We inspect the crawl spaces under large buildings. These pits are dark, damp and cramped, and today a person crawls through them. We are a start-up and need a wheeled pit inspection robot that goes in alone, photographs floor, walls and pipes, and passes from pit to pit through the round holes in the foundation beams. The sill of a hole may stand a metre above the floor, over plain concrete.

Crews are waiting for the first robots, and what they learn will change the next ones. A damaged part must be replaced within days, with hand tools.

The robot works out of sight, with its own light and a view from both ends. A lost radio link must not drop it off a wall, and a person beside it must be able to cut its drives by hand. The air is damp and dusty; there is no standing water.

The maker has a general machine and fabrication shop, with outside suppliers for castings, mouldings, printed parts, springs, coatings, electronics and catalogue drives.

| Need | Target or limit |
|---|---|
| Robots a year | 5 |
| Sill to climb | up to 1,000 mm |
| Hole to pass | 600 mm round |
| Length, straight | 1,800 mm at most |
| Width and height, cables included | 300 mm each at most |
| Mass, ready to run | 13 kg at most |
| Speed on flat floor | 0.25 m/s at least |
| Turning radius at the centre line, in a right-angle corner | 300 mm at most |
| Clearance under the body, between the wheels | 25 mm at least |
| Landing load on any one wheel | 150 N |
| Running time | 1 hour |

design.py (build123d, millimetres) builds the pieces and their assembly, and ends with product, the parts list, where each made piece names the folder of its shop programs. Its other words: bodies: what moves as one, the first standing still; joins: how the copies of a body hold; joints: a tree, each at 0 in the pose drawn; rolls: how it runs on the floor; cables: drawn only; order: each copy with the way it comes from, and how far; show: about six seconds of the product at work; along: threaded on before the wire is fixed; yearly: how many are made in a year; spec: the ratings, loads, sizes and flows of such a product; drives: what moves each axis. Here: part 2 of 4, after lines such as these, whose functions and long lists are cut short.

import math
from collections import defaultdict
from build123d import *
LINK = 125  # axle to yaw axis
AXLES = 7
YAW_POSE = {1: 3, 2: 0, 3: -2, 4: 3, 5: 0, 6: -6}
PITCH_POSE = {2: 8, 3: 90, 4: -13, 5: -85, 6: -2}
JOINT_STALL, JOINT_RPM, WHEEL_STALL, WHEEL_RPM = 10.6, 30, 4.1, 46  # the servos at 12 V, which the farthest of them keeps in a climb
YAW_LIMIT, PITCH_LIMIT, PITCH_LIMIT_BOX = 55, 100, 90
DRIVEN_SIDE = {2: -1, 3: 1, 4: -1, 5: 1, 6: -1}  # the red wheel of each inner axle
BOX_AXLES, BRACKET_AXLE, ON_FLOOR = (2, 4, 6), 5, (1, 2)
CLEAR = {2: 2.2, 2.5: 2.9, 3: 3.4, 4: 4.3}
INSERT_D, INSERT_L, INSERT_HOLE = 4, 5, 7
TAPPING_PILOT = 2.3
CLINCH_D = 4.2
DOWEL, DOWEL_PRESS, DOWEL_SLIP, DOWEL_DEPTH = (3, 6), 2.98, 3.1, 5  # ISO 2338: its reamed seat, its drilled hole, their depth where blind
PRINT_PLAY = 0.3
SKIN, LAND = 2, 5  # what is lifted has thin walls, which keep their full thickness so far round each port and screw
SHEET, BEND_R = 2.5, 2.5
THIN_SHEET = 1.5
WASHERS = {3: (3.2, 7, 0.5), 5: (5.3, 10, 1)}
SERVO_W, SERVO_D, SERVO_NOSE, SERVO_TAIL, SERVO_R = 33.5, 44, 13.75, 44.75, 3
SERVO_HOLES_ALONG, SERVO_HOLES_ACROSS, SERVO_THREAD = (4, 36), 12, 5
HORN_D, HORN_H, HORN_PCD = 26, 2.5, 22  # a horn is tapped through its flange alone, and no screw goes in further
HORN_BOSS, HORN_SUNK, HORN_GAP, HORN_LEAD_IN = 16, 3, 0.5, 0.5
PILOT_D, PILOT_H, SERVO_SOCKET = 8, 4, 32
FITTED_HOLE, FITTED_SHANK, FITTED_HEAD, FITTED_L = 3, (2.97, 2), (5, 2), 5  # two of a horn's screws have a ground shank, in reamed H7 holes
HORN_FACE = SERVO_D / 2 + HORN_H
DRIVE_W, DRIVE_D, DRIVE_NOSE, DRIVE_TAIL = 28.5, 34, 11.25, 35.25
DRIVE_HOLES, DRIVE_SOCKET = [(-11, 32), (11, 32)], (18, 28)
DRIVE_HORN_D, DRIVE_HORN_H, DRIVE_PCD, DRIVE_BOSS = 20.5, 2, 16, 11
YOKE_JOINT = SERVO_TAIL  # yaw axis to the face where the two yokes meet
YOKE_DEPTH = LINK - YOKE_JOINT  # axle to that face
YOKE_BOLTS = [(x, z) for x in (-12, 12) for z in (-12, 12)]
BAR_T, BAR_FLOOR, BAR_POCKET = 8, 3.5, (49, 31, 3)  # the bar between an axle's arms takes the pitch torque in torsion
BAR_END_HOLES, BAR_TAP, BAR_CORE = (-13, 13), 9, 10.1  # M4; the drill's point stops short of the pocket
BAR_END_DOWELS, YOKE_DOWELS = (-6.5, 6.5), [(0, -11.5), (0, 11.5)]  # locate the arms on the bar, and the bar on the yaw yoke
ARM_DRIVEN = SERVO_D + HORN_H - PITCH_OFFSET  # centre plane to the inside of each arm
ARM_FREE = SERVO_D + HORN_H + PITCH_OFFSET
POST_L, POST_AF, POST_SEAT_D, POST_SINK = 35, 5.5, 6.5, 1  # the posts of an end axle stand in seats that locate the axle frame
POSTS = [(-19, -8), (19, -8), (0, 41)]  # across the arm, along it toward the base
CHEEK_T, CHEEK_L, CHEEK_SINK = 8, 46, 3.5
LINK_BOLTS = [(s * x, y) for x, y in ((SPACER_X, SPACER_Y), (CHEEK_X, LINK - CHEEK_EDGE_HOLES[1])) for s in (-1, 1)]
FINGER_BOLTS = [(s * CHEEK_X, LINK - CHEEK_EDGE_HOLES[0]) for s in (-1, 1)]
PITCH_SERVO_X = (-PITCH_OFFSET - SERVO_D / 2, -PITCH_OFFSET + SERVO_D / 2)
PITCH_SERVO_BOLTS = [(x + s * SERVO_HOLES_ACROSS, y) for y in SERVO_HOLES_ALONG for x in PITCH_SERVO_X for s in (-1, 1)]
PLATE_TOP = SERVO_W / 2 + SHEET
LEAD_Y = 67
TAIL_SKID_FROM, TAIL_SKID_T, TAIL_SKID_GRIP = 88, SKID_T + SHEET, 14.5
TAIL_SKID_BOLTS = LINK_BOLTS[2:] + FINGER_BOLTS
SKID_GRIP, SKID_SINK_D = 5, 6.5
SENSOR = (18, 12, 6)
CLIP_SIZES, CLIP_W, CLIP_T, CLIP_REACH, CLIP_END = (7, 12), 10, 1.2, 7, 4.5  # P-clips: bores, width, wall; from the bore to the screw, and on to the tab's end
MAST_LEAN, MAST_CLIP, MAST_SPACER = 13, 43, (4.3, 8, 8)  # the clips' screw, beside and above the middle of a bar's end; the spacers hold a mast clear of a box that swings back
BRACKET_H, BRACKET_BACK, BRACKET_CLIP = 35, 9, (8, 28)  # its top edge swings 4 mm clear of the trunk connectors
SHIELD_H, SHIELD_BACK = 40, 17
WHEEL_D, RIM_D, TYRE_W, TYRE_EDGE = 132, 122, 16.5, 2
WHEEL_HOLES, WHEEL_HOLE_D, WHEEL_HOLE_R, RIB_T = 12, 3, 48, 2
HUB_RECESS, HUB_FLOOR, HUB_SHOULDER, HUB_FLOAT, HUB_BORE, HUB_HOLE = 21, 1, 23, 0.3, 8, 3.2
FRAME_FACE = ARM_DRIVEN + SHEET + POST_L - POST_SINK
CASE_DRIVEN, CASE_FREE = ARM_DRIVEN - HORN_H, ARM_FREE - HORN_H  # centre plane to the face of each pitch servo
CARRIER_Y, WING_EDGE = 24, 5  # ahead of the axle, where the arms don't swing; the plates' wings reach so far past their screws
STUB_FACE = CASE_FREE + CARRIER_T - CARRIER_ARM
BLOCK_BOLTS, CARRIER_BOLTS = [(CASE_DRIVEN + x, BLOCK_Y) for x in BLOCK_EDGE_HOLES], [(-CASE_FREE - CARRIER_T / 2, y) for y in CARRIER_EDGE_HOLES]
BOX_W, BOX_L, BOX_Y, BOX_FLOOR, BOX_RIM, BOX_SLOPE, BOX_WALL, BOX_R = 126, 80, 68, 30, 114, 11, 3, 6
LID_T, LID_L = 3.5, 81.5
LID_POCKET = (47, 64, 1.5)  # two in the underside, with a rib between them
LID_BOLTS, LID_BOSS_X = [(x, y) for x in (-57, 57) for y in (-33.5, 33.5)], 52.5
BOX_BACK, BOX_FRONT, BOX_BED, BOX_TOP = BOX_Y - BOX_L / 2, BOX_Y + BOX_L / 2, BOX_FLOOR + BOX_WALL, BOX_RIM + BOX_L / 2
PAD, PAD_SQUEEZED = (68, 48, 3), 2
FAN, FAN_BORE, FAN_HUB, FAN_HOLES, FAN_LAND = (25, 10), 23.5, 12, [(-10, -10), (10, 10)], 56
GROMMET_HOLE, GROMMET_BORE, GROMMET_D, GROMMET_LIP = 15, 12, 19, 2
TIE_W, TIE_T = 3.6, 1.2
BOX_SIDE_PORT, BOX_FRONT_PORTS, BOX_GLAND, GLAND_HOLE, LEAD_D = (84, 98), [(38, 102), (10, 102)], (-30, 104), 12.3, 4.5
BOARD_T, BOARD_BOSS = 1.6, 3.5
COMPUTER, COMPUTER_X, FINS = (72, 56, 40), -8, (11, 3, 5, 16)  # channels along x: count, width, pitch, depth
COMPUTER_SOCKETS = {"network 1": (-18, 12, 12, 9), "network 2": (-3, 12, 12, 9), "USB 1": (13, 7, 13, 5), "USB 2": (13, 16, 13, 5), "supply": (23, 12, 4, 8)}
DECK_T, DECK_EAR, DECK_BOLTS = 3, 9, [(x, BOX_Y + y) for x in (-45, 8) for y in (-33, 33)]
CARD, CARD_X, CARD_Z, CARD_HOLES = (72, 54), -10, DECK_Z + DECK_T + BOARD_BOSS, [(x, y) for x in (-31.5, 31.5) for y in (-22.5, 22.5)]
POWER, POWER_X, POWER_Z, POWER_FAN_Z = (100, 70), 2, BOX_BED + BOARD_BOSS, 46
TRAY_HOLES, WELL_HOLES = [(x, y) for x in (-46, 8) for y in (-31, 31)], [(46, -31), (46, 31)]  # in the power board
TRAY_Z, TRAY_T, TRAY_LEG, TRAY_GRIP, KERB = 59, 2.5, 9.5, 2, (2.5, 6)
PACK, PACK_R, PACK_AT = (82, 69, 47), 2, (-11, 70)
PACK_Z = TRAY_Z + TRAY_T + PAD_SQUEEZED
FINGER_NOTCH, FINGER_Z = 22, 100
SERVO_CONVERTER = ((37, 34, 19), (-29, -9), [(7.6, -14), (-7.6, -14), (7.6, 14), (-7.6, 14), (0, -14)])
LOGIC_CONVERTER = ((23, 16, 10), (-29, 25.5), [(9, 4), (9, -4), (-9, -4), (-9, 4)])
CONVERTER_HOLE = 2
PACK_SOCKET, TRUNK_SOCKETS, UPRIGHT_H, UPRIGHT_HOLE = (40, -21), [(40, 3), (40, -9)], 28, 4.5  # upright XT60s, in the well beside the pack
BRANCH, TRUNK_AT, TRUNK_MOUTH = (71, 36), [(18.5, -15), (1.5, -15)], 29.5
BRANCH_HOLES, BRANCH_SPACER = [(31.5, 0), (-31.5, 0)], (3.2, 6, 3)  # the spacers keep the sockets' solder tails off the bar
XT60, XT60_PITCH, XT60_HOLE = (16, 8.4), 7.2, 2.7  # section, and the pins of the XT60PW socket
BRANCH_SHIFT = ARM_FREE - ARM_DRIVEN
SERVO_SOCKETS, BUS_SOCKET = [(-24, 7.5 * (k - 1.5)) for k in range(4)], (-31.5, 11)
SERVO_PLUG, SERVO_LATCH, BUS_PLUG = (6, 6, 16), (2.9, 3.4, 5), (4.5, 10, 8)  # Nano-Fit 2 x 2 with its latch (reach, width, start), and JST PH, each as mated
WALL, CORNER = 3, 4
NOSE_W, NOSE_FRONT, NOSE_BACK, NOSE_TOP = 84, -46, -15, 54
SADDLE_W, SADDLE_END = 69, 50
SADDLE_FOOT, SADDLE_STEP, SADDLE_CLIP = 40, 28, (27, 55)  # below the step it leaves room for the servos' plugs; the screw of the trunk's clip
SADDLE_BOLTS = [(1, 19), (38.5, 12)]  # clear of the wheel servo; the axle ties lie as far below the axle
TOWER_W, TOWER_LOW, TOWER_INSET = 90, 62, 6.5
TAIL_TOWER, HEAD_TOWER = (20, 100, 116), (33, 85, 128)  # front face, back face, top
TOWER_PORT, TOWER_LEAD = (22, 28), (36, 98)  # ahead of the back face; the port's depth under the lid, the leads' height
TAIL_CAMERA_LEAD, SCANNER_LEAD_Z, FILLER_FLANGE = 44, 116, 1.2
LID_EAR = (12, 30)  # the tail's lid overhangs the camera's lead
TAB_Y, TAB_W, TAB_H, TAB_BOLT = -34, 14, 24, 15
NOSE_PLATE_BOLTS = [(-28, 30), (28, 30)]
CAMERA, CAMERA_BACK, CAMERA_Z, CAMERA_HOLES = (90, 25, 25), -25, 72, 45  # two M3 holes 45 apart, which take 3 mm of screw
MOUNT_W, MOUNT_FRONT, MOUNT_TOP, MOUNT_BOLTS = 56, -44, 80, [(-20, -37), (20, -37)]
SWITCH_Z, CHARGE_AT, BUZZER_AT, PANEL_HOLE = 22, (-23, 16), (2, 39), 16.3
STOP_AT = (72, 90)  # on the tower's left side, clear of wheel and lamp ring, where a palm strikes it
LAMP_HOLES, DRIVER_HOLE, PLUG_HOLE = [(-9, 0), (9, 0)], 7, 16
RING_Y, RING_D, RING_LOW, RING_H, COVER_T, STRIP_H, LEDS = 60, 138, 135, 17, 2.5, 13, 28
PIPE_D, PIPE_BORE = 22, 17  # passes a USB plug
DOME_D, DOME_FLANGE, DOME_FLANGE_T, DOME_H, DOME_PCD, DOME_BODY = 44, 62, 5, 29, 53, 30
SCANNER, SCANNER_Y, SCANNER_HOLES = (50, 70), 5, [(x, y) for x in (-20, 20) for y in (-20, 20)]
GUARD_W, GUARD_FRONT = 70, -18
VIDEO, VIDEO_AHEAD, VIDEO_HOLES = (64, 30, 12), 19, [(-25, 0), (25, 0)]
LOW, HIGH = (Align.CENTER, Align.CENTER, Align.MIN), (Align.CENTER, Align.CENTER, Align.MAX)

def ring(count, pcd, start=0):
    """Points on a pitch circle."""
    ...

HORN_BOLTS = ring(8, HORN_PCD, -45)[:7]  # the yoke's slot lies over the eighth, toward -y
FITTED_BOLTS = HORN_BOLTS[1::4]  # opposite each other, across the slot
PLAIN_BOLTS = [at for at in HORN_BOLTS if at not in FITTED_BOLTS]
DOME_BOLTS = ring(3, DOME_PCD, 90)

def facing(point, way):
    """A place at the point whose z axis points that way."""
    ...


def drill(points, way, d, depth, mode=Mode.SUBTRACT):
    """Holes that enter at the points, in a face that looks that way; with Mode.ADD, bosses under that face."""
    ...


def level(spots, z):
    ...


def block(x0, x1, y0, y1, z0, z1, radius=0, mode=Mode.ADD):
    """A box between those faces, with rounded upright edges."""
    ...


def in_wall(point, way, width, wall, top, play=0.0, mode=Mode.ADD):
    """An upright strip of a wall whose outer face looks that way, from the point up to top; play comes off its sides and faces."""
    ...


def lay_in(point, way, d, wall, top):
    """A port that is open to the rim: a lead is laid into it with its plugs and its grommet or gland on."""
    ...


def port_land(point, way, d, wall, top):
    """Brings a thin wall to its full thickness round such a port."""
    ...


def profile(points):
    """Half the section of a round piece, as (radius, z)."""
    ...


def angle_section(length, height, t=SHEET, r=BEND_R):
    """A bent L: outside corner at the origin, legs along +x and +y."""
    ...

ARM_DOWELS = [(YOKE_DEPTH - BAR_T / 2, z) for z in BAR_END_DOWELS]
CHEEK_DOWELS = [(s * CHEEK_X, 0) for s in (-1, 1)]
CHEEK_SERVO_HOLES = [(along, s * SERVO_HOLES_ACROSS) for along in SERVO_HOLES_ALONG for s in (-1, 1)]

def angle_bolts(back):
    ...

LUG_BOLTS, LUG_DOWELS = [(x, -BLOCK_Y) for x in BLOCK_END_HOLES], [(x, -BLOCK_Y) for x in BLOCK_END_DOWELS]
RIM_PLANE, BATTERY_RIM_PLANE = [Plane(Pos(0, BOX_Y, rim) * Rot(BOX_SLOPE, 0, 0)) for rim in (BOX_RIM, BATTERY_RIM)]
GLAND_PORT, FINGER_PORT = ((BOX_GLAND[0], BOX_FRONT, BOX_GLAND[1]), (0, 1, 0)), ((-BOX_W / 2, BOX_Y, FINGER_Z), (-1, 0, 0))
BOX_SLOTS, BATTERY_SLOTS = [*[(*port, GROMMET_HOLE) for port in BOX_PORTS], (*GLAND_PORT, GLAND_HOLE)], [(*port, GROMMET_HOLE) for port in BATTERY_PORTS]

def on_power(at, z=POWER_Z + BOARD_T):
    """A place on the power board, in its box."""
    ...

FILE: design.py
def box_lid(ports, battery=False):
    """Drawn in its place on the box. Its tongues locate it and shut the slots over the ports, which are (point, way, diameter)."""
    rim = BATTERY_RIM_PLANE if battery else RIM_PLANE
    with BuildPart() as part:
        for (x, y, z), way, d in ports:
            in_wall((x, y, z + d / 3), way, d, BOX_WALL, BOX_TOP, PRINT_PLAY)
            drill([(x, y, z)], way, d + 0.1, BOX_WALL)
        if battery:
            point, way = FINGER_PORT
            in_wall(point, way, FINGER_NOTCH, BOX_WALL, BOX_TOP, PRINT_PLAY)
            drill([Vector(point) - Vector(way) * PRINT_PLAY], way, FINGER_NOTCH - 2 * PRINT_PLAY, BOX_WALL - 2 * PRINT_PLAY, Mode.ADD)
            with Locations((*PACK_AT, PACK_Z + PACK[2])):  # ribs that press the pack onto its pad
                with GridLocations(PACK[0] - 6 * CORNER, 0, 2, 1):
                    Box(2 * RIB_T, PAD[1], BOX_L / 2, align=LOW)
        split(bisect_by=rim, keep=Keep.BOTTOM)
        with BuildSketch(rim):
            RectangleRounded(BOX_W, LID_L, BOX_R)
        extrude(amount=LID_T)
        fillet(part.faces().sort_by(Axis(rim.origin, rim.z_dir))[-1].edges(), LID_T - 1)
        with Locations(*[rim.location * Pos(x, y, LID_T) for x, y in LID_BOLTS]):
            Cylinder(CLEAR[3] / 2, LID_T, align=HIGH, mode=Mode.SUBTRACT)
            Cone(1.5, 3.36, 1.86, align=HIGH, mode=Mode.SUBTRACT)
        if battery:  # clears a screw of the yaw horn when the box is folded back
            drill([(0, BOX_BACK - 1, LINK - HORN_PCD / 2)], (0, -1, 0), 8, 2.5)
        else:
            with BuildSketch(rim):
                with GridLocations(LID_POCKET[0] + 2 * RIB_T, 0, 2, 1):
                    RectangleRounded(*LID_POCKET[:2], CORNER)
            extrude(amount=LID_POCKET[2], mode=Mode.SUBTRACT)
    return part.part


def make_box_lid():
    return box_lid(BOX_SLOTS)


def make_battery_lid():
    return box_lid(BATTERY_SLOTS[::2], battery=True)


def box_pad_outline():
    with BuildSketch() as pad:
        RectangleRounded(*PAD[:2], CORNER)
        with Locations(*[(x - COMPUTER_X, y - BOX_Y) for x, y in LINK_BOLTS[:2]]):
            Circle(SKID_SINK_D / 2, mode=Mode.SUBTRACT)  # for the key of the box's screws
    return pad.sketch


def make_box_pad():
    with BuildPart() as part:
        extrude(box_pad_outline(), PAD[2])
    return part.part


def make_box_deck():
    """Holds a computer down on its pad, roofs fan and fins into one duct, and carries a board. x and y are the box's."""
    length, width, _ = COMPUTER
    bosses, reach = [(CARD_X + x, BOX_Y + y, DECK_T + BOARD_BOSS) for x, y in CARD_HOLES], BOX_L / 2 - BOX_WALL - PRINT_PLAY
    with BuildPart() as part:
        block(BOX_WALL - BOX_W / 2 + PRINT_PLAY, COMPUTER_X + length / 2, BOX_Y - width / 2, BOX_Y + width / 2, 0, DECK_T, 2)
        for x, _ in DECK_BOLTS[::2]:
            block(x - DECK_EAR / 2, x + DECK_EAR / 2, BOX_Y - reach, BOX_Y + reach, 0, DECK_T, 2)
        drill(bosses, (0, 0, 1), 2 * INSERT_D, BOARD_BOSS, Mode.ADD)
        drill(bosses, (0, 0, 1), INSERT_D, INSERT_L + 0.5)
        drill(level(DECK_BOLTS, DECK_T), (0, 0, 1), CLEAR[3], DECK_T)
    return part.part


TRAY_LEG_L = TRAY_Z - POWER_Z - BOARD_T


def make_pack_tray():
    """Stands on four hollow legs over the converters, relay and fuses, and seats the pack between three kerbs and the box's front wall. x and y are the box's."""
    (x, y), (length, width, _), (thick, high) = PACK_AT, PACK, KERB
    left, right, back, legs = x - length / 2 - 0.5, x + length / 2 + 0.5, y - width / 2 - 0.5, [on_power(at)[:2] for at in TRAY_HOLES]
    with BuildPart() as part:
        block(left + 1, right + thick, BOX_BACK + BOX_WALL + 0.5, BOX_FRONT - BOX_WALL - 0.5, 0, TRAY_T, 2)
        for x0 in (left - thick, right):
            block(x0, x0 + thick, y - width / 3, y + width / 3, 0, TRAY_T + high)
        block(left - thick, x, y - width / 3, y + width / 3, 0, TRAY_T)
        block(legs[0][0] + TRAY_LEG, legs[-1][0] - TRAY_LEG, back - thick, back, 0, TRAY_T + high)
        drill(level(legs, 0), (0, 0, 1), TRAY_LEG, TRAY_LEG_L, Mode.ADD)
        drill(level(legs, TRAY_T), (0, 0, 1), SKID_SINK_D, TRAY_T + TRAY_LEG_L - TRAY_GRIP)
        drill(level(legs, TRAY_T), (0, 0, 1), CLEAR[3], TRAY_T + TRAY_LEG_L)
    return part.part


BOARD_R, BOARD_HOLE = 2, 3.2


def board(size, holes):
    with BuildPart() as part:
        block(-size[0] / 2, size[0] / 2, -size[1] / 2, size[1] / 2, 0, BOARD_T, BOARD_R)
        drill(level(holes, BOARD_T), (0, 0, 1), BOARD_HOLE, BOARD_T)
    return part.part


def make_branch_board():
    with BuildPart() as part:
        add(board(BRANCH, BRANCH_HOLES))
        drill([(x + s * XT60_PITCH / 2, y, BOARD_T) for x, y in TRUNK_AT for s in (-1, 1)], (0, 0, 1), XT60_HOLE, BOARD_T)
    return part.part


def make_power_board():
    with BuildPart() as part:
        add(board(POWER, TRAY_HOLES + WELL_HOLES))
        drill([(x + s * XT60_PITCH / 2, y, BOARD_T) for x, y in (PACK_SOCKET, *TRUNK_SOCKETS) for s in (-1, 1)], (0, 0, 1), UPRIGHT_HOLE, BOARD_T)
        drill([(x + dx, y + dy, BOARD_T) for _, (x, y), pins in (SERVO_CONVERTER, LOGIC_CONVERTER) for dx, dy in pins], (0, 0, 1), CONVERTER_HOLE, BOARD_T)
    return part.part


def make_bus_board():
    return board(CARD, CARD_HOLES)


# ================================================================ tail and head
def tower_bolts(front, back):
    return [(s * (TOWER_W / 2 - TOWER_INSET), y) for s in (-1, 1) for y in (front + TOWER_INSET, back - TOWER_INSET)]


def tower_port(front, back, top):
    return TOWER_W / 2, back - TOWER_PORT[0], top - TOWER_PORT[1]


def saddle_clip(side):
    return side * SADDLE_CLIP[0], SADDLE_END, SADDLE_CLIP[1]


def housing(front, back, top, camera_lead, data_lead_z, clip_side, openings):
    """Nose, saddle and tower as one shell, open below and on top. The saddle sits between the end arms. Leads and harness are laid into slots, which the lid shuts."""
    nose, saddle, tower, w = NOSE_W / 2, SADDLE_W / 2, TOWER_W / 2, SKIN
    holes = [*openings, (level(MOUNT_BOLTS, NOSE_TOP), (0, 0, 1), CLEAR[3]), ([(x, back - VIDEO_AHEAD + y, TOWER_LOW) for x, y in VIDEO_HOLES], (0, 0, -1), CLEAR[3])]
    with BuildPart() as part:
        block(-nose, nose, NOSE_FRONT, NOSE_BACK, 0, NOSE_TOP, CORNER)
        chamfer(part.edges().group_by(Axis.Z)[0], 1)  # room for the nose plate's bends
        block(-saddle, saddle, NOSE_BACK - w, SADDLE_FOOT, 0, NOSE_TOP)
        block(-saddle, saddle, front, SADDLE_END, SADDLE_STEP, TOWER_LOW)
        block(-tower, tower, front, back, TOWER_LOW, top, CORNER)
        block(-nose + w, nose - w, NOSE_FRONT + w, NOSE_BACK - w, 0, NOSE_TOP - w, CORNER - w, Mode.SUBTRACT)
        block(-saddle + w, saddle - w, NOSE_BACK - 2 * w, SADDLE_FOOT - w, 0, NOSE_TOP - w, mode=Mode.SUBTRACT)
        block(-saddle + w, saddle - w, front + w, SADDLE_END - w, SADDLE_STEP + w, TOWER_LOW + w, mode=Mode.SUBTRACT)
        block(-tower + w, tower - w, front + w, back - w, TOWER_LOW + w, top, CORNER - w, Mode.SUBTRACT)
        for x, y in tower_bolts(front, back):
            block(x - LAND, x + LAND, y - LAND, y + LAND, top - 12, top, 2)
        drill(level(tower_bolts(front, back), top), (0, 0, 1), INSERT_D, INSERT_HOLE)
        port_land(tower_port(front, back, top), (1, 0, 0), GROMMET_HOLE, WALL, top)
        lay_in(tower_port(front, back, top), (1, 0, 0), GROMMET_HOLE, WALL, top)
        for s, lead in ((-1, (camera_lead, TOWER_LEAD[1])), (1, (back - TOWER_LEAD[0], data_lead_z))):
            lay_in((s * tower, *lead), (s, 0, 0), LEAD_D, WALL, top)
            pads = [(s * ARM_DRIVEN, y, z) for y, z in SADDLE_BOLTS]
            drill(pads, (s, 0, 0), 9, INSERT_HOLE + 1.5, Mode.ADD)
            drill(pads, (s, 0, 0), INSERT_D, INSERT_HOLE)
            drill([(s * nose, TAB_Y, TAB_BOLT)], (s, 0, 0), 8, 9, Mode.ADD)
            drill([(s * nose, TAB_Y, TAB_BOLT)], (s, 0, 0), TAPPING_PILOT, 9)
        drill([saddle_clip(clip_side)], (0, 1, 0), 9, INSERT_HOLE + 1.5, Mode.ADD)
        drill([saddle_clip(clip_side)], (0, 1, 0), INSERT_D, INSERT_HOLE)
        for x, y in NOSE_PLATE_BOLTS:
            block(x - LAND, x + LAND, y - LAND, y + LAND, 0, 10)
        drill(level(NOSE_PLATE_BOLTS, 0), (0, 0, -1), TAPPING_PILOT, 10)
        for points, way, d in holes:
            drill(points, way, d + 2 * LAND, WALL, Mode.ADD)
        for points, way, d in holes:
            drill(points, way, d, WALL)
    return part.part


CHARGE_MOUTH, BUZZER_MOUTH, STOP_MOUTH = (CHARGE_AT[0], NOSE_FRONT, CHARGE_AT[1]), (SADDLE_W / 2, *BUZZER_AT), (-TOWER_W / 2, *STOP_AT)
HEAD_CAMERA_LEAD = HEAD_TOWER[1] - TOWER_LEAD[0]


def make_tail_housing():
    return housing(*TAIL_TOWER, TAIL_CAMERA_LEAD, TOWER_LEAD[1], 1, [
        ([(0, NOSE_FRONT, SWITCH_Z)], (0, -1, 0), 6.3), ([CHARGE_MOUTH], (0, -1, 0), 8.3),
        ([BUZZER_MOUTH], (1, 0, 0), PANEL_HOLE), ([STOP_MOUTH], (-1, 0, 0), PANEL_HOLE)])


def make_head_housing():
    return housing(*HEAD_TOWER, HEAD_CAMERA_LEAD, SCANNER_LEAD_Z, -1, [
        ([(0, NOSE_FRONT, SWITCH_Z)], (0, -1, 0), 8), ([(x, NOSE_FRONT, SWITCH_Z) for x, _ in LAMP_HOLES], (0, -1, 0), CLEAR[3]),
        ([(x, SADDLE_FOOT, SWITCH_Z) for x, _ in LAMP_HOLES], (0, 1, 0), DRIVER_HOLE),  # a straight driver reaches the lamp's screws
        ([(0, SCANNER_Y, NOSE_TOP)], (0, 0, 1), PLUG_HOLE), ([(x, SCANNER_Y + y, NOSE_TOP) for x, y in SCANNER_HOLES], (0, 0, 1), CLEAR[3])])


def make_port_filler():
    """Slides down a tower's slot onto the grommet. The port's middle, in the wall's outer face, is the origin."""
    top, low = TOWER_PORT[1], GROMMET_D / 2 + PRINT_PLAY
    with BuildPart() as part:
        block(-WALL - PRINT_PLAY - FILLER_FLANGE, PRINT_PLAY + FILLER_FLANGE, -GROMMET_D / 2, GROMMET_D / 2, low, top)
        block(-WALL - PRINT_PLAY, PRINT_PLAY, -GROMMET_D, GROMMET_D, low, top, mode=Mode.SUBTRACT)
        block(-WALL - PRINT_PLAY, PRINT_PLAY, PRINT_PLAY - GROMMET_HOLE / 2, GROMMET_HOLE / 2 - PRINT_PLAY, low, top)
        in_wall((0, 0, GROMMET_HOLE / 3), (1, 0, 0), GROMMET_HOLE, WALL, top, PRINT_PLAY)
        drill([(0, 0, 0)], (1, 0, 0), GROMMET_HOLE, WALL)
    return part.part


def nose_plate_outline(half):
    """The plate's flat part; half is its half width at the tabs."""
    side, saddle = NOSE_W / 2 - THIN_SHEET - 2, SADDLE_W / 2
    a, b = TAB_Y - TAB_W / 2, TAB_Y + TAB_W / 2
    right = [(side, NOSE_FRONT), (side, a), (half, a), (half, b), (side, b), (side, NOSE_BACK), (saddle, NOSE_BACK), (saddle, SADDLE_FOOT)]
    with BuildSketch() as plan:
        Polygon(*right, *[(-x, y) for x, y in reversed(right)], align=None)
        fillet(plan.vertices().filter_by(lambda v: not NOSE_FRONT < v.Y < SADDLE_FOOT), 2)
        with Locations(*NOSE_PLATE_BOLTS):
            Circle(HUB_HOLE / 2, mode=Mode.SUBTRACT)
    return plan.sketch


NOSE_PLATE_R = 1.5


def make_nose_plate():
    """Closes a housing from below; two bright tabs reach up the sides of the nose."""
    outside = NOSE_W / 2 + THIN_SHEET
    with BuildPart() as part:
        extrude(nose_plate_outline(outside - THIN_SHEET - NOSE_PLATE_R), THIN_SHEET)
        for s in (-1, 1):
            side = Plane((s * outside, TAB_Y, 0), x_dir=(-s, 0, 0), z_dir=(0, s, 0))
            extrude(side * angle_section(2 * THIN_SHEET + NOSE_PLATE_R, TAB_H + THIN_SHEET, THIN_SHEET, NOSE_PLATE_R), TAB_W / 2, both=True)
            drill([(s * outside, TAB_Y, TAB_BOLT + THIN_SHEET)], (s, 0, 0), HUB_HOLE, THIN_SHEET)
        fillet(part.edges().filter_by(Axis.X).group_by(Axis.Z)[-1], 2)
    return part.part


MOUNT_BACK = CAMERA_BACK + SHEET


def make_camera_bracket():
    """Its outside corner is the origin; the foot runs to +y under the camera."""
    with BuildPart() as part:
        extrude(Plane.YZ * angle_section(MOUNT_BACK - MOUNT_FRONT, MOUNT_TOP - NOSE_TOP), MOUNT_W / 2, both=True)
        fillet(part.edges().filter_by(Axis.Y).group_by(Axis.Z)[-1], CORNER)
        fillet(part.edges().filter_by(Axis.Z).group_by(Axis.Y)[-1], CORNER)
        drill([(x, MOUNT_BACK - y, SHEET) for x, y in MOUNT_BOLTS], (0, 0, 1), CLINCH_D, SHEET)
        drill([(s * CAMERA_HOLES / 2, 0, CAMERA_Z - NOSE_TOP) for s in (-1, 1)], (0, -1, 0), CLEAR[3], SHEET)
    return part.part


def lid_outline(front, back, guard=False):
    with BuildSketch() as lid:
        with Locations((0, (front + back) / 2)):
            RectangleRounded(TOWER_W, back - front, CORNER)
        if guard:
            with Locations((0, RING_Y)):
                RectangleRounded(GUARD_W, RING_Y - GUARD_FRONT, 2 * CORNER, align=(Align.CENTER, Align.MAX))
        else:
            with Locations((-TOWER_W / 2, front)):
                RectangleRounded(2 * LID_EAR[0], LID_EAR[1], CORNER, align=(Align.CENTER, Align.MIN))
            with Locations((0, RING_Y)):
                Circle(PIPE_D / 2 + 0.2, mode=Mode.SUBTRACT)
        with Locations(*tower_bolts(front, back)):
            Circle(CLEAR[3] / 2, mode=Mode.SUBTRACT)
    return lid.sketch


def make_tower_lid():
    with BuildPart() as part:
        extrude(lid_outline(*TAIL_TOWER[:2]), SHEET)
    return part.part


def make_scanner_guard():
    with BuildPart() as part:
        extrude(lid_outline(*HEAD_TOWER[:2], guard=True), THIN_SHEET)
    return part.part


LEG_L = RING_LOW - TAIL_TOWER[2] - SHEET
LEGS, LEG_GRIP = [(x, y - RING_Y) for x, y in tower_bolts(*TAIL_TOWER[:2])], 4.5


def make_lamp_carrier():
    """A shallow drum on four hollow legs and a cable pipe; the LED strip is stuck round it."""
    with BuildPart() as part:
        Cylinder(RING_D / 2, RING_H, align=LOW)
        drill([(0, 0, RING_H)], (0, 0, 1), RING_D - 2 * SHEET, RING_H - 2)
        drill(level(LEGS, 0), (0, 0, 1), 11, LEG_L, Mode.ADD)
        drill([(0, 0, 0)], (0, 0, 1), PIPE_D, LEG_L + SHEET + 1, Mode.ADD)
        drill(level(DOME_BOLTS, RING_H), (0, 0, 1), 8, RING_H, Mode.ADD)
        drill(level(DOME_BOLTS, RING_H), (0, 0, 1), TAPPING_PILOT, 9)
        drill(level(LEGS, 2), (0, 0, 1), SKID_SINK_D, 2 + LEG_L - LEG_GRIP)
        drill(level(LEGS, 2), (0, 0, 1), CLEAR[3], 2 + LEG_L)
        drill([(0, 0, 2)], (0, 0, 1), PIPE_BORE, 3 + LEG_L + SHEET)
        drill([(0, RING_D / 2, RING_H / 2)], (0, 1, 0), 5, WALL)  # the strip's leads
    return part.part


def make_lamp_cover():
    with BuildPart() as part:
        Cylinder(RING_D / 2 + 1, COVER_T, align=LOW)
        fillet(part.edges().sort_by(Axis.Z)[-1], 1.5)
        drill([(0, 0, 0)], (0, 0, 1), RING_D - 2 * SHEET - 0.6, 2, Mode.ADD)  # spigot in the carrier
        drill([(0, 0, 0)], (0, 0, 1), RING_D - 4 * SHEET, 2)
        with PolarLocations((DOME_FLANGE + RING_D) / 4 - 8, 6):
            Box(RING_D / 2 - DOME_D / 2, RIB_T, 6, align=HIGH)  # ribs
        drill([(0, 0, COVER_T)], (0, 0, 1), DOME_BODY + 0.6, COVER_T)
        drill(level(DOME_BOLTS, COVER_T), (0, 0, 1), HUB_HOLE, COVER_T)
    return part.part


# ================================================================ bought parts
HEADS = {"ISO7380": {2.5: (4.7, 1.4), 3: (5.7, 1.65), 5: (9.5, 2.75)}, "ISO4762": {2: (3.8, 2), 2.5: (4.5, 2.5), 3: (5.5, 3), 4: (7, 4)}, "ISO10642": {3: (6.72, 1.86)}, "TAPPING": {2.9: (5.5, 2.4)}}


def make_screw(standard, d, length):
    head, high = HEADS[standard][d]
    r, h = d / 2, head / 2
    tip = [(0, -length), (0.3, -length), (r, 0.8 * d - length)] if standard == "TAPPING" else [(0, -length), (0.76 * r, -length), (r, 0.12 * d - length)]
    top = {"ISO7380": [(r, 0), (h, 0), (h, 0.2 * high), (0.8 * h, 0.65 * high), (0.45 * h, high), (0, high)], "ISO4762": [(r, 0), (h, 0), (h, high), (0, high)],
           "ISO10642": [(r, -high), (h, 0), (0, 0)], "TAPPING": [(r, 0), (h, 0), (h, 0.55 * high), (0.65 * h, high), (0, high)]}[standard]
    with BuildPart() as part:
        revolve(profile(tip + top), Axis.Z)
        with BuildSketch(Plane.XY.offset(top[-1][1])):
            RegularPolygon(0.36 * d, 6)
        extrude(amount=-0.55 * high, mode=Mode.SUBTRACT)
    return part.part


def make_fitted_screw():
    """Its head clamps an arm like that of the other screws, and its shank dowels the arm to the horn."""
    (shank, long), (head, high), r = FITTED_SHANK, FITTED_HEAD, 2.5 / 2
    with BuildPart() as part:
        revolve(profile([(0, -FITTED_L), (r - 0.3, -FITTED_L), (r, 0.3 - FITTED_L), (r, -long), (shank / 2, 0.2 - long), (shank / 2, 0), (head / 2, 0), (head / 2, high), (0, high)]), Axis.Z)
        with BuildSketch(Plane.XY.offset(high)):
            RegularPolygon(1, 6, major_radius=False)
        extrude(amount=-0.6 * high, mode=Mode.SUBTRACT)
    return part.part


def make_tube(bore, outside, length, start=0):
    """Washers, inserts and spacers."""
    with BuildPart() as part:
        revolve(profile([(bore / 2, start), (outside / 2, start), (outside / 2, start + length), (bore / 2, start + length)]), Axis.Z)
    return part.part


def make_bearing_ring(bore, outside, width, seat):
    with BuildPart() as part:
        add(make_tube(bore, outside, width))
        chamfer(part.edges().filter_by(GeomType.CIRCLE).filter_by(lambda e: abs(e.radius - seat / 2) < 0.01), 0.3)
    return part.part


def make_clinch_nut():
    with BuildPart() as part:
        revolve(profile([(1.5, -0.9), (CLINCH_D / 2, -0.9), (CLINCH_D / 2, 0), (3.15, 0), (3.15, 1.5), (1.5, 1.5)]), Axis.Z)
    return part.part


def make_nut(d, flats, high):
    with BuildPart() as part:
        with BuildSketch():
            RegularPolygon(flats / 2, 6, major_radius=False)
            Circle(d / 2, mode=Mode.SUBTRACT)
        extrude(amount=high)
    return part.part


def make_axle_post():
    with BuildPart() as part:
        with BuildSketch():
            RegularPolygon(POST_AF / 2, 6, major_radius=False)
        extrude(amount=POST_L)
        drill([(0, 0, POST_L)], (0, 0, 1), 3, 8)
        drill([(0, 0, 0)], (0, 0, -1), 3, 8)
    return part.part


SERVO_SIDE_HOLES = {s: [(s * SERVO_W / 2, y, z) for y, z in CHEEK_SERVO_HOLES] for s in (-1, 1)}


def make_joint_servo():
    """The case, about its output axis; the horn's seat is on top, the idler's below; its two bus sockets are reached from the far end and from below."""
    with BuildPart() as part:
        block(-SERVO_W / 2, SERVO_W / 2, -SERVO_NOSE, SERVO_TAIL, -SERVO_D / 2, SERVO_D / 2, SERVO_R)
        for s in (-1, 1):
            drill([(0, 0, s * SERVO_D / 2)], (0, 0, s), HORN_D + 0.1, HORN_GAP)
            drill([(0, 0, s * SERVO_D / 2)], (0, 0, s), HORN_BOSS + 0.1, HORN_SUNK)
            drill(SERVO_SIDE_HOLES[s], (s, 0, 0), 2.5, SERVO_THREAD)
            block(s * 3.5 - 2, s * 3.5 + 2, SERVO_TAIL - 6, SERVO_TAIL, -6.3, 6.3, mode=Mode.SUBTRACT)
            block(-6.3, 6.3, SERVO_SOCKET + s * 3.5 - 2, SERVO_SOCKET + s * 3.5 + 2, -SERVO_D / 2, 6 - SERVO_D / 2, mode=Mode.SUBTRACT)
    return part.part


def horn_disc(d, thick, boss, pcd, thread, pilot, pilot_h):
    """Its face is z = 0. The chamfers on rim and pilot lead a yoke's arm or a hub on."""
    with BuildPart() as part:
        Cylinder(d / 2, thick, align=HIGH)
        Cylinder(pilot / 2, pilot_h, align=LOW)
        chamfer([face.outer_wire().edge() for face in part.faces().filter_by(Plane.XY) if face.center().Z >= -0.01], HORN_LEAD_IN)
        Cylinder(boss / 2, thick + HORN_SUNK, align=HIGH)
        drill(level(ring(8, pcd), 0), (0, 0, 1), thread, thick)
    return part.part


def make_horn():
    """Horn or idler disc of the joint servo."""
    return horn_disc(HORN_D, HORN_H, HORN_BOSS, HORN_PCD, 2.5, PILOT_D, PILOT_H)

def make_wheel_servo():
    """The case: its front face is z = 0."""
    with BuildPart() as part:
        block(-DRIVE_W / 2, DRIVE_W / 2, -DRIVE_NOSE, DRIVE_TAIL, -DRIVE_D, 0, SERVO_R)
        drill([(0, 0, 0)], (0, 0, 1), DRIVE_HORN_D + 0.1, HORN_GAP)
        drill([(0, 0, 0)], (0, 0, 1), DRIVE_BOSS + 0.1, HORN_SUNK)
        drill(level(DRIVE_HOLES, 0), (0, 0, 1), 2.5, 6)
        for s in (-1, 1):
            block(s * DRIVE_W / 2 - 5, s * DRIVE_W / 2 + 5, DRIVE_SOCKET[0] - 6.3, DRIVE_SOCKET[0] + 6.3, -DRIVE_SOCKET[1] - 2, 2 - DRIVE_SOCKET[1], mode=Mode.SUBTRACT)
    return part.part


def make_wheel_horn():
    return horn_disc(DRIVE_HORN_D, DRIVE_HORN_H, DRIVE_BOSS, DRIVE_PCD, 2, HUB_BORE - 0.1, 2)


def make_dowel():
    with BuildPart() as part:
        Cylinder(DOWEL[0] / 2, DOWEL[1], align=LOW)
        chamfer(part.edges().filter_by(GeomType.CIRCLE), 0.3)
    return part.part


def make_case(size, radius, holes=(), depth=6):
    """A pack, computer or sensor that stands on z = 0, with tapped holes underneath."""
    with BuildPart() as part:
        block(-size[0] / 2, size[0] / 2, -size[1] / 2, size[1] / 2, 0, size[2], radius)
        if holes:
            drill(level(holes, 0), (0, 0, -1), 3, depth)
    return part.part


def make_computer():
    """The fins run along x, from the fan to the sockets' end."""
    (length, width, high), (count, gap, pitch, depth) = COMPUTER, FINS
    with BuildPart() as part:
        block(-length / 2, length / 2, -width / 2, width / 2, 0, high, 1)
        with Locations((0, 0, high)):
            with GridLocations(0, pitch, 1, count):
                Box(length, gap, depth, align=HIGH, mode=Mode.SUBTRACT)
        for y, z, wide, tall in COMPUTER_SOCKETS.values():
            with Locations((length / 2, y, z)):
                Box(16, wide, tall, mode=Mode.SUBTRACT)
    return part.part


def make_fan():
    side, deep = FAN
    with BuildPart() as part:
        block(-side / 2, side / 2, -side / 2, side / 2, 0, deep, 2)
        drill([(0, 0, deep)], (0, 0, 1), FAN_BORE, deep)
        drill([(0, 0, deep)], (0, 0, 1), FAN_HUB, deep - 1, Mode.ADD)
        with Locations((0, 0, deep)):
            with PolarLocations(0, 2, angular_range=180):
                Box(side - 1, 1.5, 1.5, align=HIGH)
        drill([(s * x, y, deep) for x, y in FAN_HOLES for s in (-1, 1)], (0, 0, 1), TAPPING_PILOT, deep)
    return part.part


def make_converter(size, _, pins):
    """A step-down module that stands on its pins, with a heat sink whose fins run along x."""
    length, width, high = size
    with BuildPart() as part:
        block(-length / 2, length / 2, -width / 2, width / 2, 0, high, 1)
        with Locations((0, 0, high)):
            with GridLocations(0, 4, 1, width // 4 - 1):
                Box(length, 2.5, 0.4 * high, align=HIGH, mode=Mode.SUBTRACT)
        drill(level(pins, 0), (0, 0, 1), CONVERTER_HOLE - 0.2, BOARD_T + 1, Mode.ADD)
    return part.part


def make_radio():
    with BuildPart() as part:
        add(board(CARD, CARD_HOLES))
        block(-26, 12, -12, 18, BOARD_T, 8, 1)
        block(16, 34, -14, 2, BOARD_T, 14)
    return part.part


def make_trunk_connector():
    """XT60 socket lying on the board with its plug in; the origin is between its pins."""
    with BuildPart() as part:
        block(-XT60[0] / 2, XT60[0] / 2, -2, TRUNK_MOUTH, 0, XT60[1])
        chamfer(part.edges().filter_by(Axis.Y).group_by(Axis.X)[0], 2.5)
        drill([(s * XT60_PITCH / 2, 0, 0) for s in (-1, 1)], (0, 0, 1), XT60_HOLE - 0.2, BOARD_T + 1, Mode.ADD)
    return part.part


def make_upright_connector():
    """XT60 socket standing on the board with its plug in."""
    with BuildPart() as part:
        block(-XT60[0] / 2, XT60[0] / 2, -XT60[1] / 2, XT60[1] / 2, 0, UPRIGHT_H)
        chamfer(part.edges().filter_by(Axis.Z).group_by(Axis.X)[-1], 2.5)
        drill([(s * XT60_PITCH / 2, 0, 0) for s in (-1, 1)], (0, 0, 1), UPRIGHT_HOLE - 0.2, BOARD_T + 1, Mode.ADD)
    return part.part


def make_servo_connector():
    """Nano-Fit socket standing on the board with its plug in; the latch is toward +x."""
    (length, width, high), (reach, latch, start) = SERVO_PLUG, SERVO_LATCH
    with BuildPart() as part:
        block(-length / 2, length / 2, -width / 2, width / 2, 0, high, 0.5)
        block(0, length / 2 + reach, -latch / 2, latch / 2, start, high - 1)
    return part.part


def clip_bore(d):
    """The middle of a clip's loop, from its screw."""
    return d / 2 + CLIP_REACH, 0, d / 2 + CLIP_T


def make_clip(d):
    """A P-clip as its screw has drawn it shut. Its tab lies on z = 0 about that screw, and its loop toward +x runs along y."""
    x, _, z = clip_bore(d)
    with BuildPart() as part:
        with BuildSketch(Plane.XZ):
            with Locations((-CLIP_END, 0)):
                Rectangle(x + CLIP_END, CLIP_T, align=(Align.MIN, Align.MIN))
            with Locations((x, z)):
                Circle(z)
                Circle(d / 2, mode=Mode.SUBTRACT)
        extrude(amount=CLIP_W / 2, both=True)
        fillet(part.edges().filter_by(Axis.Z).group_by(Axis.X)[0], CLIP_END - 1)
        drill([(0, 0, CLIP_T)], (0, 0, 1), HUB_HOLE, CLIP_T)
    return part.part


def make_grommet(wall):
    bore, neck, lip = GROMMET_BORE / 2, GROMMET_HOLE / 2, GROMMET_D / 2
    with BuildPart() as part:
        revolve(profile([(bore, GROMMET_LIP), (lip - 1, GROMMET_LIP), (lip, 0), (neck, 0), (neck, -wall), (lip, -wall), (lip - 1, -wall - GROMMET_LIP), (bore, -wall - GROMMET_LIP)]), Axis.Z)
    return part.part


def make_cable_tie():
    with BuildPart() as part:
        add(make_tube(GROMMET_BORE, GROMMET_BORE + 2 * TIE_T, TIE_W))
        block(GROMMET_BORE / 2 + 0.5, GROMMET_BORE / 2 + 4.5, -2.5, 2.5, 0, TIE_W, 1)
    return part.part


def make_depth_camera():
    """Its back is z = 0 and it looks along +z."""
    length, high, deep = CAMERA
    with BuildPart() as part:
        with BuildSketch():
            SlotOverall(length, high)
        extrude(amount=deep)
        fillet(part.edges().group_by(Axis.Z)[-1], 1.5)
        with BuildSketch(Plane.XY.offset(deep)):
            SlotOverall(length - 6, high - 6)
        extrude(amount=-2, mode=Mode.SUBTRACT)
        drill([(s * CAMERA_HOLES / 2, 0, 0) for s in (-1, 1)], (0, 0, -1), 3, 4)
    return part.part


def make_camera_window():
    length, high, _ = CAMERA
    with BuildPart() as part:
        with BuildSketch():
            SlotOverall(length - 6, high - 6)
        extrude(amount=2)
        for x, d in ((-32, 9), (-17, 9), (3, 12), (32, 9)):  # colour camera, left imager, projector, right imager
            drill([(x, 0, 2)], (0, 0, 1), d, 1)
    return part.part


def make_dome_camera():
    with BuildPart() as part:
        Cylinder(DOME_FLANGE / 2, DOME_FLANGE_T, align=LOW)
        Cylinder(DOME_D / 2, DOME_H - DOME_D / 2, align=LOW)
        with Locations((0, 0, DOME_H - DOME_D / 2)):
            Sphere(DOME_D / 2, arc_size1=0, align=LOW)
        Cylinder(DOME_BODY / 2, 10, align=HIGH)
        drill(level(DOME_BOLTS, DOME_FLANGE_T), (0, 0, 1), HUB_HOLE, DOME_FLANGE_T)
        drill(level(DOME_BOLTS, DOME_FLANGE_T), (0, 0, 1), 6.2, 2)
    return part.part


def make_led_strip():
    with BuildPart() as part:
        add(make_tube(RING_D + 0.1, RING_D + 3, STRIP_H))
        with Locations((0, 0, STRIP_H / 2)):
            with PolarLocations(RING_D / 2 + 2, LEDS):
                Box(2, 5, 5)
    return part.part


def make_laser_scanner():
    side, high = SCANNER
    with BuildPart() as part:
        block(-side / 2, side / 2, -side / 2, side / 2, 0, high / 2, SERVO_R)
        with Locations((0, 0, high / 2)):
            Cone(side / 2 - 2, side / 2 - 4, high / 2, align=LOW)
        drill(level(SCANNER_HOLES, 0), (0, 0, -1), 3, 6)
    return part.part


def make_head_lamp():
    with BuildPart() as part:
        revolve(profile([(0, 0), (13, 0), (16, 5), (16, 14), (14, 14), (14, 13), (0, 13)]), Axis.Z)
        drill(level(LAMP_HOLES, 0), (0, 0, -1), 3, 6)
    return part.part


def make_stop_button():
    with BuildPart() as part:
        revolve(profile([(0, -26), (7.5, -26), (7.5, -10), (8, -10), (8, 0), (10, 0), (10, 3), (6, 3), (6, 9), (14, 9), (14, 15), (10, 18), (0, 19)]), Axis.Z)
    return part.part


def make_buzzer():
    with BuildPart() as part:
        revolve(profile([(0, -26), (7.5, -26), (7.5, -10), (8, -10), (8, 0), (12, 0), (12, 12), (10, 15), (2, 15), (2, 12), (0, 12)]), Axis.Z)
    return part.part


def make_charge_socket():
    with BuildPart() as part:
        revolve(profile([(0, -13), (3.25, -13), (3.25, -8), (4, -8), (4, 0), (5, 0), (5, 2), (2.85, 2), (2.85, -8), (1, -8), (1, 1), (0, 1)]), Axis.Z)
    return part.part


def make_main_switch():
    with BuildPart() as part:
        block(-6.5, 6.5, -4, 4, -13, -3)
        block(-5, 5, -0.4, 0.4, -18.1, -13)
        revolve(profile([(0, -3), (3, -3), (3, 5), (1.35, 5), (1.6, 13.5), (0, 14.75)]), Axis.Z)
    return part.part


def make_gland():
    with BuildPart() as part:
        revolve(profile([(3, -8), (6, -8), (6, 5.5), (8.35, 5.5), (8.35, 16), (6, 22), (3, 22)]), Axis.Z)
        add(make_nut(12, 15, 3.5))
    return part.part


X, Y, Z = Vector(1, 0, 0), Vector(0, 1, 0), Vector(0, 0, 1)
links = {1: Pos(0, 0, WHEEL_D / 2)}
for n in range(2, 2 * AXLES - 1):
    links[n] = links[n - 1] * Pos(0, LINK, 0) * (Rot(PITCH_POSE[n // 2 + 1], 0, 0) if n % 2 else Rot(0, 0, YAW_POSE[n // 2]))
LAST = 2 * AXLES - 2
ABOUT_FACE, UPSIDE_DOWN = Rot(0, 0, 180), Rot(0, 180, 0)
# Each axle as its yoke sees it (the base toward -y), and the link that this yoke belongs to.
axles = {1: links[1] * ABOUT_FACE} | {k: links[2 * k - 2] * Pos(0, LINK, 0) for k in range(2, AXLES + 1)}
axle_link = {k: max(1, 2 * k - 2) for k in axles}
wheel_link = {k: 2 * k - 1 if k in DRIVEN_SIDE else axle_link[k] for k in axles}
TRUNK, SLEEVE = CLIP_SIZES
# The sleeves that end at each axle: 0 comes from the tail's side, and 1 goes on toward the head.
SLEEVE_ENDS = {1: {1: TRUNK}, 2: {0: TRUNK, 1: SLEEVE}, 3: {0: SLEEVE, 1: SLEEVE}, 4: {0: SLEEVE, 1: SLEEVE}, 5: {0: SLEEVE, 1: TRUNK}, 6: {0: TRUNK, 1: TRUNK}, 7: {0: SLEEVE}}

places, bodies = defaultdict(list), defaultdict(list, {"link 1": []})
order, joins, joints, drives, cables, rolling, clips = [], [], [], [], [], [], {}


def spot(frame, point):
    return [round(v, 3) for v in (frame * Pos(*point)).position]


def heading(frame, way):
    return [round(v, 6) for v in ((frame * Pos(*way)).position - frame.position).normalized()]


def put(piece, body, place):
    """Adds a copy to a body, and gives its name."""
    places[piece].append(place)
    bodies[body if isinstance(body, str) else f"link {body}"].append(name := f"{piece}-{len(places[piece])}")
    return name


def step(copies, frame=None, way=Z, travel=40):
    """A step of assembly: the copies come from that side."""
    names = [copies] if isinstance(copies, str) else list(copies)
    return {"put": names} if frame is None else {"put": names, "from": heading(frame, way), "travel": travel}


def fit(piece, body, frame, points, way, travel=20):
    """Screws, nuts or inserts at the points, in a face that looks that way; gives their step."""
    return step([put(piece, body, frame * facing(p, way)) for p in points], frame, way, travel)


def pressed(piece, into, body, frame, points, way):
    done = fit(piece, body, frame, points, way)
    joins.extend([name, into, "press"] for name in done["put"])
    return done


def group(name, steps):
    order.append({"group": name, "steps": steps})
    return "@" + name


def flipped(side):
    """A red wheel on the left takes the same pieces, turned over."""
    return UPSIDE_DOWN if side < 0 else Location()


def outward(k, side, frame=None):
    """An axle's end: z points outward along it, y toward the yoke's base."""
    return (frame or axles[k]) * Location(Plane((0, 0, 0), x_dir=(0, 0, side), z_dir=(side, 0, 0)))


def wheel_end(k, side):
    """The same for what carries the wheel: the servo link on an inner axle, else the yoke."""
    return outward(k, side, links[wheel_link[k]] if k in DRIVEN_SIDE else None)


def clip(name, d, n, screw, toward):
    """A clip on link n with its tab at that screw's place, and its loop toward that side. Keeps the middle of its bore for the cables, and gives its step."""
    frame, point, way = screw
    place = frame * Location(Plane(point, x_dir=toward, z_dir=way))
    clips[name] = n, spot(links[n].inverse() * place, clip_bore(d))
    return step(put("Sleeve clip" if d == SLEEVE else "Trunk clip", n, place), frame, way, 15)


def driven_sides(k):
    return (DRIVEN_SIDE[k],) if k in DRIVEN_SIDE else (-1, 1)


def joint(name, on, moves, frame, axis, limits=None, pose=0):
    joints.append({"name": name, "type": "hinge", "on": on, "moves": moves, "at": spot(frame, (0, 0, 0)), "axis": heading(frame, axis)}
                  | ({"range": [limit - pose for limit in limits]} if limits else {}))


def rating(stall, rpm):
    """A servo holds a fifth of its stall torque for long, and more for the seconds of a lift."""
    return {"rated": round(stall / 5, 2), "peak": stall, "speed": 6 * rpm, "brake": False}


def yaw_servo(n):
    """The yaw servo at the front of odd link n, with its idler and cheeks."""
    frame, k = links[n], n // 2 + 1
    servo = frame * Pos(0, LINK, 0) * ABOUT_FACE
    turned = links[n + 1]
    unit = [put("Joint servo", n, servo), put("Joint horn", n + 1, turned * Pos(0, 0, HORN_FACE))]
    joint(f"yaw {k}", f"link {n}", f"link {n + 1}", turned, Z, (-YAW_LIMIT, YAW_LIMIT), YAW_POSE[k])
    drives.append({"joint": f"yaw {k}", "by": unit, **rating(JOINT_STALL, JOINT_RPM)})
    steps = [step(unit), step(put("Idler", n + 1, turned * Pos(0, 0, -HORN_FACE) * UPSIDE_DOWN), frame, -Z)]
    for s in (-1, 1):
        cheek = servo * Location(Plane((s * SERVO_W / 2, 0, 0), x_dir=Y, z_dir=X * s))
        steps += [step(put("Yaw cheek", n, cheek), cheek), fit("Cap screw M2.5x8", n, cheek, level(CHEEK_SERVO_HOLES, CHEEK_T - CHEEK_SINK), Z)]
    return steps


def bar_frame(k):
    return axles[k] * Location(Plane((0, -YOKE_DEPTH, 0), x_dir=-X, z_dir=Y))


def mast_face(k):
    """From the centre plane to the inside of the harness mast."""
    return ARM_FREE + SHEET + MAST_SPACER[2] if k in BOX_AXLES else ARM_DRIVEN + SHEET


def harness_mast(k):
    """On the right arm. Beside a box it leans back, away from the tyre, with its clips outside; elsewhere it leans ahead, away from the box behind, with its clips inside."""
    n, end, beside = axle_link[k], outward(k, 1), k in BOX_AXLES
    bolts, face = [(x, YOKE_DEPTH - BAR_T / 2) for x in BAR_END_HOLES], mast_face(k)
    place = axles[k] * Location(Plane((face + SHEET * beside, BAR_T / 2 - YOKE_DEPTH, 0), x_dir=-Y if beside else Y, z_dir=-X if beside else X))
    mast = put("Harness mast", n, place)
    whole = group(f"mast {k}", [step(mast), pressed("Clinch nut", mast, n, place, [(MAST_LEAN, MAST_CLIP, SHEET)], Z)])
    spacers = [fit("Mast spacer", n, end, level(bolts, face - MAST_SPACER[2]), Z)] if beside else []
    return [*spacers, step(whole, end), fit("Cap screw M4x20" if beside else "Cap screw M4x12", n, end, level(bolts, face + SHEET), Z)]


def mast_clips(k):
    """Both clips of an inner axle lie tab on tab under one screw."""
    n, beside = axle_link[k], k in BOX_AXLES
    seat, out = Vector(mast_face(k) + SHEET * beside, BAR_T / 2 - YOKE_DEPTH + (-MAST_LEAN if beside else MAST_LEAN), MAST_CLIP), X if beside else -X
    order.extend(clip((k, which), d, n, (axles[k], seat + out * CLIP_T * which, out), Y if which else -Y) for which, d in SLEEVE_ENDS[k].items())
    order.extend(fit(piece, n, axles[k], [seat + out * (2 * CLIP_T + lift)], out, 12) for piece, lift in (("Washer M3", 0), ("Button screw M3x8", WASHERS[3][2])))


def wheel_yoke(k):
    """The bar with its dowels and both arms of axle k; an inner axle has its harness mast, an end axle the posts of its wheels."""
    n, inner = axle_link[k], k in DRIVEN_SIDE
    bar = put("Pitch bar" if inner else "End bar", n, bar_frame(k) * Rot(0, 0, 180 * (DRIVEN_SIDE.get(k) == -1)))
    steps = [step(bar), pressed("Dowel", bar, n, bar_frame(k), level(CHEEK_DOWELS if k == 1 else YOKE_DOWELS, BAR_FLOOR), -Z)]
    for side in (-1, 1):
        end, face = outward(k, side), ARM_DRIVEN if side in driven_sides(k) else ARM_FREE
        arm = put("Pitch arm" if inner else "End arm", n, end * Pos(0, 0, face) * Rot(0, 0, 90))
        if not inner:
            arm = group(f"{arm} with posts", [step(arm), fit("Axle post", n, end, level(POSTS, face + SHEET), Z), fit("Button screw M3x8", n, end, level(POSTS, face), -Z, 10)])
        steps += [pressed("Dowel", bar, n, end, [(x, y, face + SHEET - DOWEL[1]) for y, x in ARM_DOWELS], Z), step(arm, end)]
        steps += harness_mast(k) if inner and side > 0 else [fit("Cap screw M4x10", n, end, [(x, YOKE_DEPTH - BAR_T / 2, face + SHEET) for x in BAR_END_HOLES], Z)]
    return group(f"yoke of axle {k}", steps)


def branch_frame(k):
    return bar_frame(k) * Pos(-BRANCH_SHIFT * (k in BOX_AXLES), 0, BAR_T + BRANCH_SPACER[2])


def branch_board(k):
    n, frame = axle_link[k], branch_frame(k)
    card = put("Branch board", n, frame)
    sockets = [put(piece, n, frame * Pos(x, y, BOARD_T)) for piece, spots in (("Trunk connector", TRUNK_AT), ("Servo connector", SERVO_SOCKETS), ("Bus connector", [BUS_SOCKET])) for x, y in spots]
    joins.extend([socket, card, "solder"] for socket in sockets)
    return [fit("Board spacer", n, frame, level(BRANCH_HOLES, -BRANCH_SPACER[2]), Z, 10),
            step(group(f"branch board {k}", [step(card), step(sockets, frame)]), frame, Z, 20), fit("Cap screw M3x10", n, frame, level(BRANCH_HOLES, BOARD_T), Z, 12)]


def skid(n):
    """Goes under odd link n once the next yoke is screwed to its idler."""
    frame = links[n]
    if n == 1:
        under = frame * Pos(0, 0, -SERVO_W / 2)
        return [step(put("Tail skid", n, under), frame, -Z), fit("Button screw M3x20", n, under, level(TAIL_SKID_BOLTS, -TAIL_SKID_GRIP), -Z)]
    under = frame * Pos(0, 0, -PLATE_TOP)
    belly = group(f"skid of link {n}", [step(put("Belly skid", n, under)), step(put("Floor sensor", n, under * Pos(0, LEAD_Y, -SENSOR[2])), frame)])
    return [step(belly, frame, -Z), fit("Button screw M3x12", n, under, level(LINK_BOLTS, -SKID_GRIP), -Z)]


def horn_screws(n, frame, face):
    """The steps that fix an arm to its horn. The two fitted screws go in first: friction under all seven holds 7 N m, and their shanks 25 N m more, against the servo's 10.6."""
    return [fit(piece, n, frame, level(bolts, face + SHEET), Z, 10) for piece, bolts in (("Fitted screw", FITTED_BOLTS), ("Button screw M2.5x5", PLAIN_BOLTS))]


def yoke_link(n):
    """Even link n: two yokes back to back, slid over the yaw servo's horn and idler."""
    # The horns' chamfers lead a fork on. Its arms give the 0.3 mm that it may be off, at under 15 N on a yaw servo and 4 N on a pitch servo.
    # A horn goes on in any of its eight places: the joints' zeros are stored in the absolute encoders, with the robot lying straight in a jig.
    frame, k = links[n], n // 2 + 1
    name = put("Yaw yoke", n, frame * Location(Plane((0, 0, 0), x_dir=Z, z_dir=X)))
    whole = group(f"link {n}", [
        step(name),
        pressed("Clinch nut", name, n, frame, [(x, YOKE_JOINT - SHEET, z) for x, z in YOKE_BOLTS], -Y),
        step(wheel_yoke(k), frame, Y),
        fit("Button screw M3x8", n, frame, [(x, YOKE_JOINT + BAR_FLOOR, z) for x, z in YOKE_BOLTS], Y, 10),
        *branch_board(k)])
    order.append(step(whole, frame, Y, 45))
    order.extend([*horn_screws(n, frame, HORN_FACE), fit("Button screw M2.5x5", n, frame, level(HORN_BOLTS, -HORN_FACE - SHEET), -Z, 10)])
    order.extend(skid(n - 1))


def harness_bracket(n, x):
    """Over the pitch servo at x the bracket with the trunk's clip, and under it the shield."""
    frame, (across, high) = links[n], BRACKET_CLIP
    above, below = frame * Pos(x, -BRACKET_BACK, PLATE_TOP), frame * Pos(x, -SHIELD_BACK, -PLATE_TOP - SHEET)
    bracket = put("Harness bracket", n, above)
    whole = group("harness bracket", [step(bracket), pressed("Clinch nut", bracket, n, above, [(across, 0, high)], -Y)])
    return [step(whole, frame), fit("Button screw M2.5x8", n, above, level(angle_bolts(BRACKET_BACK), SHEET), Z),
            step(put("Servo shield", n, below), frame, -Z, 45), fit("Button screw M2.5x8", n, below, level(angle_bolts(SHIELD_BACK), 0), -Z),
            clip("bracket", TRUNK, n, (above, (across, SHEET, high), Y), -Z), fit("Button screw M3x6", n, above, [(across, SHEET + CLIP_T, high)], Y, 12)]


def servo_link(n):
    """Odd link n: two pitch servos, a yaw servo and the carriers of both wheels, between two plates."""
    frame, k = links[n], n // 2 + 1
    side, turned = DRIVEN_SIDE[k], frame * flipped(DRIVEN_SIDE[k])
    plates = {s: put("Link plate", n, turned * Pos(0, 0, SERVO_W / 2 if s * side > 0 else -PLATE_TOP)) for s in (-1, 1)}
    servo_bolts, block_bolts, carrier_bolts = [[(side * x, y) for x, y in bolts] for bolts in (PITCH_SERVO_BOLTS[2 * (k == BRACKET_AXLE):], BLOCK_BOLTS, CARRIER_BOLTS)]
    lead_bolt = max(servo_bolts)  # the front one on the right also holds the clip of the servos' leads
    steps = yaw_servo(n) + [step(plates[-1], frame, -Z), fit("Button screw M3x8", n, frame, level(FINGER_BOLTS, -PLATE_TOP), -Z)]
    for s, x, face in zip((-1, 1), PITCH_SERVO_X, (ARM_FREE, ARM_DRIVEN)):
        unit = [put("Joint servo", n, turned * Pos(x, 0, 0) * Rot(0, 90 * s, 0)), put("Joint horn", n - 1, outward(k, s * side) * Pos(0, 0, face))]
        steps.append(step(unit, frame))
    drive_block = put("Drive block", n, turned * Location(Plane((CASE_DRIVEN, CARRIER_Y, 0), x_dir=X, z_dir=Y)))
    dowels = pressed("Dowel", drive_block, n, wheel_end(k, side), level(LUG_DOWELS, FRAME_FACE + SHEET - DOWEL[1]), Z)
    steps += [fit("Button screw M2.5x6", n, frame, level(servo_bolts, -PLATE_TOP), -Z),
              step(group(f"drive block {k}", [step(drive_block), dowels]), frame), fit("Button screw M3x8", n, frame, level(block_bolts, -PLATE_TOP), -Z),
              step([put("Link spacer", n, frame * Pos(x, y, -SERVO_W / 2)) for x, y in LINK_BOLTS[:2]], frame),
              step(group(f"top plate {k}", [step(plates[1]), fit("Sheet grommet", n, frame, [(0, LEAD_Y, PLATE_TOP)], Z, 10)]), frame),
              fit("Button screw M3x8", n, frame, level(block_bolts + FINGER_BOLTS + LINK_BOLTS * (k not in BOX_AXLES), PLATE_TOP), Z),
              fit("Button screw M2.5x6", n, frame, level([at for at in servo_bolts if at != lead_bolt], PLATE_TOP), Z),
              clip((k, "leads"), TRUNK, n, (frame, (*lead_bolt, PLATE_TOP), Z), -X * side), fit("Button screw M2.5x8", n, frame, level([lead_bolt], PLATE_TOP + CLIP_T), Z)]
    if k == BRACKET_AXLE:
        steps += harness_bracket(n, side * PITCH_SERVO_X[0])
    order.append(step(group(f"link {n}", steps), axles[k], Y, 45))
    order.extend([*horn_screws(n - 1, outward(k, side), ARM_DRIVEN), *horn_screws(n - 1, outward(k, -side), ARM_FREE)])
    free = wheel_end(k, -side)
    carrier, stub = put("Stub carrier", n, free * Pos(0, 0, CASE_FREE) * Rot(0, 0, -90)), put("Stub axle", n, free * Pos(0, 0, STUB_FACE))
    joins.append([stub, carrier, "press"])
    order.append(step(group(f"stub carrier {k}", [step(carrier), step(stub, free, -Z)]), free))
    order.extend(fit("Button screw M3x8", n, frame, level(carrier_bolts, s * PLATE_TOP), Z * s, 12) for s in (1, -1))
    joint(f"pitch {k}", f"link {n - 1}", f"link {n}", frame, X, (-PITCH_LIMIT, PITCH_LIMIT_BOX if k in BOX_AXLES else PITCH_LIMIT), PITCH_POSE[k])
    drives.append({"joint": f"pitch {k}", "by": unit, **rating(2 * JOINT_STALL, JOINT_RPM)})
